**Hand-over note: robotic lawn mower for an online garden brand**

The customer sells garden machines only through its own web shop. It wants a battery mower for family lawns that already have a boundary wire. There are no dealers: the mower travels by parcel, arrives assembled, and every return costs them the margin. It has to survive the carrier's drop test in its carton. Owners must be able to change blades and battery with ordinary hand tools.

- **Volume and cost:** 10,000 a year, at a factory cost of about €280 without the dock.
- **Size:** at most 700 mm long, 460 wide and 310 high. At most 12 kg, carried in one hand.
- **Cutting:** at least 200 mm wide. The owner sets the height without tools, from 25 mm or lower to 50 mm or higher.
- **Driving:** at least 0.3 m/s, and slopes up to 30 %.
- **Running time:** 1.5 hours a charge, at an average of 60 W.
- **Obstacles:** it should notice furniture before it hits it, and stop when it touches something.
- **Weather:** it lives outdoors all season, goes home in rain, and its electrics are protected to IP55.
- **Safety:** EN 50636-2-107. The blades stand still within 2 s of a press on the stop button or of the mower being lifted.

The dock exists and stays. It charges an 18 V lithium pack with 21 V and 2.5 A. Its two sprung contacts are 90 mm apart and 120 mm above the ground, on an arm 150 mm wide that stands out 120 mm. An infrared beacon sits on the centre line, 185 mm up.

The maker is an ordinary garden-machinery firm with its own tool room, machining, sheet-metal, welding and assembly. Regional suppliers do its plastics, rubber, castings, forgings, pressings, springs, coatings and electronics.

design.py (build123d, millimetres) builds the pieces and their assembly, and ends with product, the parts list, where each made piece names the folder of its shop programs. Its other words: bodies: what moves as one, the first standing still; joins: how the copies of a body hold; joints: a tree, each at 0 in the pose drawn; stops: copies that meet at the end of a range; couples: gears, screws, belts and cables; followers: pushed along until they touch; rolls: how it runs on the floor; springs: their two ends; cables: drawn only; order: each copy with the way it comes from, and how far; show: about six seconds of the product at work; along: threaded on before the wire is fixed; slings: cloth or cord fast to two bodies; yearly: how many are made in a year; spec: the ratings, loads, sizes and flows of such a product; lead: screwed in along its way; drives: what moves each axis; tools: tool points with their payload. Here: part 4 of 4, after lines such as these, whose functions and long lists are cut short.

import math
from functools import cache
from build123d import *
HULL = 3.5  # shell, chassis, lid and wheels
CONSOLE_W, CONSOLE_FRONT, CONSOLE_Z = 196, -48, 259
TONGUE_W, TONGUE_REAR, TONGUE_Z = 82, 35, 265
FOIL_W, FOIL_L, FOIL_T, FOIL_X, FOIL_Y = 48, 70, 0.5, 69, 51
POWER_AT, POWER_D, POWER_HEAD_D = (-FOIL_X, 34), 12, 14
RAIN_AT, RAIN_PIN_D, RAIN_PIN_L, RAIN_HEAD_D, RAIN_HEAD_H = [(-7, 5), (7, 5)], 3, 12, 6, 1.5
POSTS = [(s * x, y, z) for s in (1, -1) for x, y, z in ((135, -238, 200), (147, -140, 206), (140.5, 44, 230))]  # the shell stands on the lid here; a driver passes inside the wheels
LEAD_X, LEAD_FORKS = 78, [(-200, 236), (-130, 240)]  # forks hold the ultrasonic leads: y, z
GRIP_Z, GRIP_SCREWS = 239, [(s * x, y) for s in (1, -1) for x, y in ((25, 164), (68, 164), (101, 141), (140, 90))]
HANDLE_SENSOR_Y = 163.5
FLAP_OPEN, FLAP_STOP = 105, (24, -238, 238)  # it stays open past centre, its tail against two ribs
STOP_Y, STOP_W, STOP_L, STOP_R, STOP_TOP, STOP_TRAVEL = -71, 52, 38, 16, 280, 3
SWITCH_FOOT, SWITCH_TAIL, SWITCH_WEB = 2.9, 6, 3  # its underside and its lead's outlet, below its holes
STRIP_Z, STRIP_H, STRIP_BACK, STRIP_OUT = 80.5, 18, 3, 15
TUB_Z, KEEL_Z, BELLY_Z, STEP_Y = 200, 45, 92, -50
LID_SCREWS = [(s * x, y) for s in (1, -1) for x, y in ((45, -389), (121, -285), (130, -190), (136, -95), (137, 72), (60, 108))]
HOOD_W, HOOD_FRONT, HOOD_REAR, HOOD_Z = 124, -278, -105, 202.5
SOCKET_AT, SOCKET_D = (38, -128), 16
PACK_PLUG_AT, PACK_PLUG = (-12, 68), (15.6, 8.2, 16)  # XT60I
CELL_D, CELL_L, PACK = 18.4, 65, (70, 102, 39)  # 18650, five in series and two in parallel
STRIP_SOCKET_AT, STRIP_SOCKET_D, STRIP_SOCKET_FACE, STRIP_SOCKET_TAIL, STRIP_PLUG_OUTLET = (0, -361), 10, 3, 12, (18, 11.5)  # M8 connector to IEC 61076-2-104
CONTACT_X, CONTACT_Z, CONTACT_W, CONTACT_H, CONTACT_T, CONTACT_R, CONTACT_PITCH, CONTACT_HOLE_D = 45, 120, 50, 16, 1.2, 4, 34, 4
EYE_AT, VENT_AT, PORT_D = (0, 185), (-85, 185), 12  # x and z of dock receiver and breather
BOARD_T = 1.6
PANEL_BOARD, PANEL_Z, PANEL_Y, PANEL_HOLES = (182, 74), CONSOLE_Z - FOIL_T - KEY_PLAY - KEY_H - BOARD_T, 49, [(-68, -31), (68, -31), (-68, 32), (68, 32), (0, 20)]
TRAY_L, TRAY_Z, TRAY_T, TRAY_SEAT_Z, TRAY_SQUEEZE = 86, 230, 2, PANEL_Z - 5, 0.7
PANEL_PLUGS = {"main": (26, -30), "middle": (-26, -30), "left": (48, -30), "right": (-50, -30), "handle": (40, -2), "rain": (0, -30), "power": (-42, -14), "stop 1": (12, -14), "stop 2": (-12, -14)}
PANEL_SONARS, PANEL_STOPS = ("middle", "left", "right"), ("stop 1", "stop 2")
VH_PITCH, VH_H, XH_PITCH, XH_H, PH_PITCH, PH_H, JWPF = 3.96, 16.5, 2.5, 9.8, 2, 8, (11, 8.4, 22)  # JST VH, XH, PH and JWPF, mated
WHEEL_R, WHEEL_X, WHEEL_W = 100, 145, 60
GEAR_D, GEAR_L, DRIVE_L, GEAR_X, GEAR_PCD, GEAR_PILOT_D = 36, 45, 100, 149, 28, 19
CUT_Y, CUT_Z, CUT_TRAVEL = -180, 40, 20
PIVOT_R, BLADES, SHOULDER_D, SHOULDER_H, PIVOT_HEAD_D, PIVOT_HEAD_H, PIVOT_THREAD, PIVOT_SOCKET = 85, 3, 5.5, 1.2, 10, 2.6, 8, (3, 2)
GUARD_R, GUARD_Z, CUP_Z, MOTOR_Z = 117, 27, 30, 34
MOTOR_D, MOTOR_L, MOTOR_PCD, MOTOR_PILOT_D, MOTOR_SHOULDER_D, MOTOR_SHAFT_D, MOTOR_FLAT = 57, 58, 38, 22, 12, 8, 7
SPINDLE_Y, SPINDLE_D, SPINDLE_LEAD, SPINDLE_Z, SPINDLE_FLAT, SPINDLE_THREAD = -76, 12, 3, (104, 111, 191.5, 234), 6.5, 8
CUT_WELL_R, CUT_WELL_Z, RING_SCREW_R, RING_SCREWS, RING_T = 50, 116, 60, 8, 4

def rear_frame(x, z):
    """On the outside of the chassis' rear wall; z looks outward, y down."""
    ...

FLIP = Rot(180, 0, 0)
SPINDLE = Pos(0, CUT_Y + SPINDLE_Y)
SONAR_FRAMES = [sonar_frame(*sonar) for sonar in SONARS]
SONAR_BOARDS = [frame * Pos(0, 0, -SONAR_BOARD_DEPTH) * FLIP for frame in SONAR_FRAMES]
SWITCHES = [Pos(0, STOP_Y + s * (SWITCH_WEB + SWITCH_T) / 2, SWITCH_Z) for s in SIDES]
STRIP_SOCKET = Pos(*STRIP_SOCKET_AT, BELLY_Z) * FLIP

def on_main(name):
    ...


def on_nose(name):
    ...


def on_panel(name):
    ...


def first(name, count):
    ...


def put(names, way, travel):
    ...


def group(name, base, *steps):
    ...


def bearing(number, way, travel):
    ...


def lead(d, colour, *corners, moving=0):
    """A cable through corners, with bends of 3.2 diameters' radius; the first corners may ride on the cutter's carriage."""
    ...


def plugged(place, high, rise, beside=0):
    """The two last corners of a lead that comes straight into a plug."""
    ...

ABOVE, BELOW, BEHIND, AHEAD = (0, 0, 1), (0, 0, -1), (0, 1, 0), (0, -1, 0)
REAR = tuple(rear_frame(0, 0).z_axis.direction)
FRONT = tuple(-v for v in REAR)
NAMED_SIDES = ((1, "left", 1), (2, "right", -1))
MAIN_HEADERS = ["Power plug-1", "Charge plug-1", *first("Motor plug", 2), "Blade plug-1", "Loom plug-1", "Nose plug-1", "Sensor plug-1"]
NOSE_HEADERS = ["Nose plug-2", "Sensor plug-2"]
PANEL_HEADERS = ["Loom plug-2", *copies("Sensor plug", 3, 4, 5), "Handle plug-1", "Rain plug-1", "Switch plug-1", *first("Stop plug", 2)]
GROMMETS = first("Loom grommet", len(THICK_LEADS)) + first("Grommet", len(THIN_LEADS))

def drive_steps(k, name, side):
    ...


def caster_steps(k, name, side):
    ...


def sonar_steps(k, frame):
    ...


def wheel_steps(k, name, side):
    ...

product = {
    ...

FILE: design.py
    # Supply rails, all on the main board:
    #   18 V, 14 A at peak from the battery (battery lead, two pins a pole and the pack's thermistor; fuse F1, 15 A).
    #   21 V, 2.5 A from the dock's CC/CV supply (rear contacts, two leads, a 22 V suppressor) through a shunt, a switch and a diode. The controller reads dock voltage, charge current and pack temperature, and ends the charge.
    #   18 V for the motors, 6.9 A rated and 13.8 A at peak, behind a soft-start transistor and relay K1 (16 A) in series. The relay closes unloaded; the controller tests each of the two by the rail's voltage before a start.
    #   5 V, 1 A from the step-down converter, which battery and dock feed through a diode each and the power switch enables; 3.3 V, 0.3 A from a regulator behind it.
    # Left and right gearmotor (1.2 A, 2.4 A peak) and blade motor (4.5 A, 9 A peak, tripped at 10.6 A): a three-phase bridge with gate drivers, shunt and current amplifier each; one lead each for phases and Hall sensors, the blade's with a thermistor.
    # Stop: the 5 V for all relay coils runs through both stop switches. A break clears a latch, which shuts the gate drivers and stays off until the controller is told to start again.
    #   The rest contacts of K2 to K4 then short the motors' windings, as they do when the power is switched off: the disc stands in 1.4 s. The controller clears the latch on lift, tilt or a handle touch.
    # Cutting height: a 3D Hall sensor on the main board reads the carriage's magnet, and the display shows millimetres.
    # Nose board (two boundary coils, two lift sensors, collision strip by its sealed socket): 7-core loom. Dock receiver: 3-core lead to the main board.
    # Panel board (display, keys): 8-core loom through the lid's sealed connector; from it go the leads to the stop switches, power switch, rain pins, handle sensor and three sonar boards.
    # On each board, plugs that fit each other's headers are wired alike: the two gearmotors, the three sonars, the two stop switches.
    # Leads of several cores are drawn as one round cable; the rain pins' leads are spot-welded on
    "cables": [
        lead(4.5, "red", (*PACK_PLUG_AT, KEEL_Z + PACK[2] + PACK_PLUG[2]), (*PACK_PLUG_AT, 200), *plugged(on_main("battery"), VH_H, 47)),  # with slack to unplug the pack below its bay
        *[lead(2.5, colour, *plugged(rear_frame(s * (CONTACT_X - CONTACT_PITCH / 2), CONTACT_Z) * Pos(0, -13, -HULL - 5) * Rot(90, 0, 0), 0, rise + 20)[::-1], *plugged(on_main("charge"), VH_H, rise, 2 * s))
          for s, colour, rise in ((1, "red", 23), (-1, "black", 12))],
        lead(4, "grey", *plugged(rear_frame(*EYE_AT) * FLIP, 14, 14)[::-1], *plugged(on_main("eye"), XH_H, 39)),
        *[lead(5, "black", (side * 54, GEAR_D / 2, WHEEL_R), (side * 54, 74, WHEEL_R), (side * 54, 74, 171), *plugged(on_main(name), VH_H, 18)) for _, name, side in NAMED_SIDES],
        lead(5, "black", (0, CUT_Y + 8, CUT_Z + MOTOR_Z + MOTOR_L), (0, CUT_Y + 8, 156), (0, -132, 156), (-48, -128, 146), (-62, -100, 171), *plugged(on_main("blade"), VH_H, 18), moving=2),
        lead(4, "white", *plugged(on_main("nose"), XH_H, 15)[::-1], (98, -96, 161), (98, -120, 109), (98, -170, 109), (86, -240, 109), (86, -285, 109), (52, -305, 139), *plugged(on_nose("main"), XH_H, 14)),
        lead(3, "grey", (STRIP_SOCKET_AT[0], -433, STRIP_Z), (STRIP_SOCKET * Pos(0, STRIP_PLUG_OUTLET[0], STRIP_SOCKET_FACE + STRIP_PLUG_OUTLET[1])).position),
        lead(3, "grey", (*STRIP_SOCKET_AT, BELLY_Z + STRIP_SOCKET_TAIL), (*STRIP_SOCKET_AT, 135.5), *plugged(on_nose("strip"), XH_H, 10)),
        lead(4, "white", *plugged(on_main("shell"), XH_H, 18)[::-1], (34, 10, 164), (66, 10, 168), (66, SOCKET_AT[1], 172), (*SOCKET_AT, 172), (*SOCKET_AT, HOOD_Z - 16)),  # its loop lets the lid stand 200 off while it is plugged in
        lead(4, "black", (*SOCKET_AT, HOOD_Z + 16), (*SOCKET_AT, 234), (22, -195, 226), (60, -195, 222), (60, -80, 213), (26, -25, 214), *plugged(on_panel("main"), XH_H, 22)),  # with slack to lift the shell
        *[lead(4, "grey", *plugged(board, BOARD_T + JWPF[2], 14)[::-1], (x, -295, 182), (x, -222, LEAD_FORKS[0][1]), (x, -112, LEAD_FORKS[1][1] + 1), (x, -60, 217), *plugged(on_panel(name), XH_H, 22))
          for board, name, x in zip(SONAR_BOARDS, PANEL_SONARS, (-LEAD_X, LEAD_X, -LEAD_X - 6))],
        *[lead(2, "red", *plugged(place * FLIP, SWITCH_TAIL, 22)[::-1], (PANEL_PLUGS[name][0], -30, 222), *plugged(on_panel(name), XH_H, 15.5)) for place, name in zip(SWITCHES, PANEL_STOPS)],
        *[lead(1.2, "yellow", (x, y, TONGUE_Z - RAIN_PIN_L), (x, y, TRAY_Z + 3.4), *plugged(on_panel("rain"), PH_H, 5.75, math.copysign(PH_PITCH, x))) for x, y in RAIN_AT],
        *[lead(1.2, colour, (POWER_AT[0], POWER_AT[1] + 2 * s, CONSOLE_Z - FOIL_T - 19), (POWER_AT[0], POWER_AT[1] + 2 * s, TRAY_Z + 3.4), *plugged(on_panel("power"), PH_H, 5.75, s * PH_PITCH / 2))
          for s, colour in ((1, "red"), (-1, "blue"))],
        lead(2, "grey", (4, HANDLE_SENSOR_Y, GRIP_Z + 4), (4, HANDLE_SENSOR_Y, 251), (18, 158.5, 251), (76, 158.5, 248), (110, 124, 248), (114, 92, 246), (110, 66, 230), (98, 47, 222), *plugged(on_panel("handle"), XH_H, 15.5))],
    "order": [
        {"put": ["Chassis-1"]}, put(first("Guide rod", 2), ABOVE, 80),
        bearing(4, ABOVE, 40), bearing(6, ABOVE, 40), put(first("Swivel spacer", 2), BELOW, 30), bearing(3, BELOW, 20), bearing(5, BELOW, 20),
        put("Drain valve-1", ABOVE, 180), put("Strip socket-1", BELOW, 20), put("Socket nut-1", ABOVE, 20),
        put(["Breather-1", "Dock receiver-1"], REAR, 20), put(first("Panel nut", 2), FRONT, 15), put(first("Contact seal", 4), REAR, 10),
        *[step for k, name, _ in NAMED_SIDES for step in (
            group(f"{name} contact", f"Charging contact-{k}", put([f"Contact stud-{k}", f"Terminal stud-{k}"], REAR, 18)), put(f"@{name} contact", REAR, 20))],
        put(first("Terminal nut", 2), FRONT, 14), put(first("Ring terminal", 2), FRONT, 12), put(first("Contact nut", 4), FRONT, 12),
        put(["Left guard-1", "Right guard-1"], BELOW, 50), put(first("Guard screw", 6), BELOW, 50),
        put("Bellows-1", ABOVE, 120), put("Bellows ring-1", ABOVE, 90), put(first("Ring screw", RING_SCREWS), ABOVE, 30),
        group("carriage", "Motor cup-1", put("Guide bush-1", BELOW, 15), put("Guide bush-2", ABOVE, 15), put("Height nut-1", BELOW, 20), put("Height magnet-1", ABOVE, 20),
              {**put("Height spindle-1", ABOVE, 60), "lead": SPINDLE_LEAD, "at": list(SPINDLE.position)}, put(first("Stop pin", 2), (1, 0, 0), 20), bearing(1, BELOW, 15),  # pressed by its inner ring
              put("Motor seal-1", ABOVE, 95), put(["Blade motor-1", "Blade motor shaft-1"], ABOVE, 115)),
        put("@carriage", ABOVE, 150), put("Blade guard-1", BELOW, 40), put("Motor flange-1", BELOW, 45), put(first("Blade motor screw", 4), BELOW, 30),
        *[step for side in NAMED_SIDES for step in drive_steps(*side)],
        put("Bumper carrier-1", BELOW, 40), put(first("Carrier screw", 4), BELOW, 30),
        *[step for side in NAMED_SIDES for step in caster_steps(*side)],
        group("main board", "Main board-1", put(MAIN_HEADERS, ABOVE, 10)),
        group("nose board", "Nose board-1", put(NOSE_HEADERS, ABOVE, 10)),
        put("@main board", ABOVE, 100), put("@nose board", ABOVE, 50), put(first("Board screw", 6), ABOVE, 30), put("Seal cord-1", ABOVE, 20),
        group("lid", "Chassis lid-1", bearing(2, BELOW, 50), put("Shell connector-1", ABOVE, 20), put("Connector nut-1", BELOW, 25)),
        put("@lid", ABOVE, 90), put(first("Lid screw", len(LID_SCREWS)), ABOVE, 25), put("Spindle seal-1", ABOVE, 35),
        put("Knob well-1", ABOVE, 25), put(first("Well screw", 2), ABOVE, 25), put("Height knob-1", ABOVE, 25), put("Knob screw-1", ABOVE, 15), put("Top flap-1", ABOVE, 20),
        group("shell", "Shell-1",
              *[step for k, frame in enumerate(SONAR_FRAMES) for step in sonar_steps(k + 1, frame)],
              put([*first("Rain pin", 2), "Display window-1", "Key foil-1"], ABOVE, 20), put("Power switch-1", ABOVE, 25), put("Panel nut-3", BELOW, 25),
              group("panel", "Panel board-1", put("Display-1", ABOVE, 10), put(PANEL_HEADERS, BELOW, 10)), group("tray", "Console tray-1", put(GROMMETS, BELOW, 10)),
              put("Console gasket-1", BELOW, 40), put("@panel", BELOW, 40), put("@tray", BELOW, 40), put(first("Panel screw", len(PANEL_HOLES)), BELOW, 30), put("Stop button-1", BELOW, 40), put(first("Stop spring", 2), BELOW, 55),
              group("stop bracket", "Stop bracket-1", *[put([f"Stop switch-{k}", f"Switch plunger-{k}"], ABOVE, 25) for k in (1, 2)], put(first("Switch screw", 2), AHEAD, 25), put(first("Switch nut", 2), BEHIND, 20)),
              put("@stop bracket", BELOW, 50), put(first("Stop screw", 2), BELOW, 20),
              group("grip", "Handle grip-1", put("Handle sensor-1", ABOVE, 10)), put("@grip", BELOW, 20), put(first("Grip screw", len(GRIP_SCREWS)), BELOW, 15)),
        put("@shell", ABOVE, 220), put(first("Shell screw", len(POSTS)), BELOW, 50),
        put("Collision strip-1", AHEAD, 170), put("Strip plug-1", BELOW, 20), put(["Front comb-1", "Left comb-1", "Right comb-1"], BELOW, 20), put(first("Comb screw", 7), BELOW, 45),
        *[step for side in NAMED_SIDES for step in wheel_steps(*side)],
        put("Blade hub-1", BELOW, 25), put("Hub washer-1", BELOW, 10), put("Hub screw-1", BELOW, 15),
        group("disc", "Blade disc-1", put(first("Blade insert", BLADES), BELOW, 10), put(first("Blade", BLADES), BELOW, 10), put(first("Blade screw", BLADES), BELOW, 15)),
        put("@disc", BELOW, 25), put(first("Disc screw", 3), BELOW, 20),
        group("battery", ["Battery cells-1", "Battery frame-1"], put(["Battery pad-1", "Battery plug-1"], ABOVE, 10)), put("@battery", BELOW, 60),
        group("battery cover", "Battery cover-1", put("Battery gasket-1", ABOVE, 10)), put("@battery cover", BELOW, 15), put(first("Cover screw", 4), BELOW, 20)],
    "show": [
        {"move": {"flap": FLAP_OPEN}, "seconds": 0.7}, {"move": {"knob": 1200}, "seconds": 1}, {"move": {"flap": 0}, "seconds": 0.5},
        {"move": {"roll": 700, "disc": -3600}, "seconds": 2.2, "steady": True},
        {"move": {"roll": 450, "disc": -6120, "left swivel": 180, "right swivel": 180}, "seconds": 1.2, "steady": True},
        {"move": {"stop": STOP_TRAVEL, "disc": -6480}, "seconds": 0.4}, {"move": {"stop": 0}, "seconds": 0.3}],
    # IP55 holds for the chassis, its battery bay and the console; the three sonar boards are varnished and have sealed plugs.
    "spec": {"grams": 10500, "size": [416, 624, 280], "volts": 18, "watts": 60, "ip": 55, "run_hours": 1.5,
             "work": [{"drive": "knob", "by": "hand", "out": "carriage", "travel": 2 * CUT_TRAVEL, "newtons": 20}]},
}
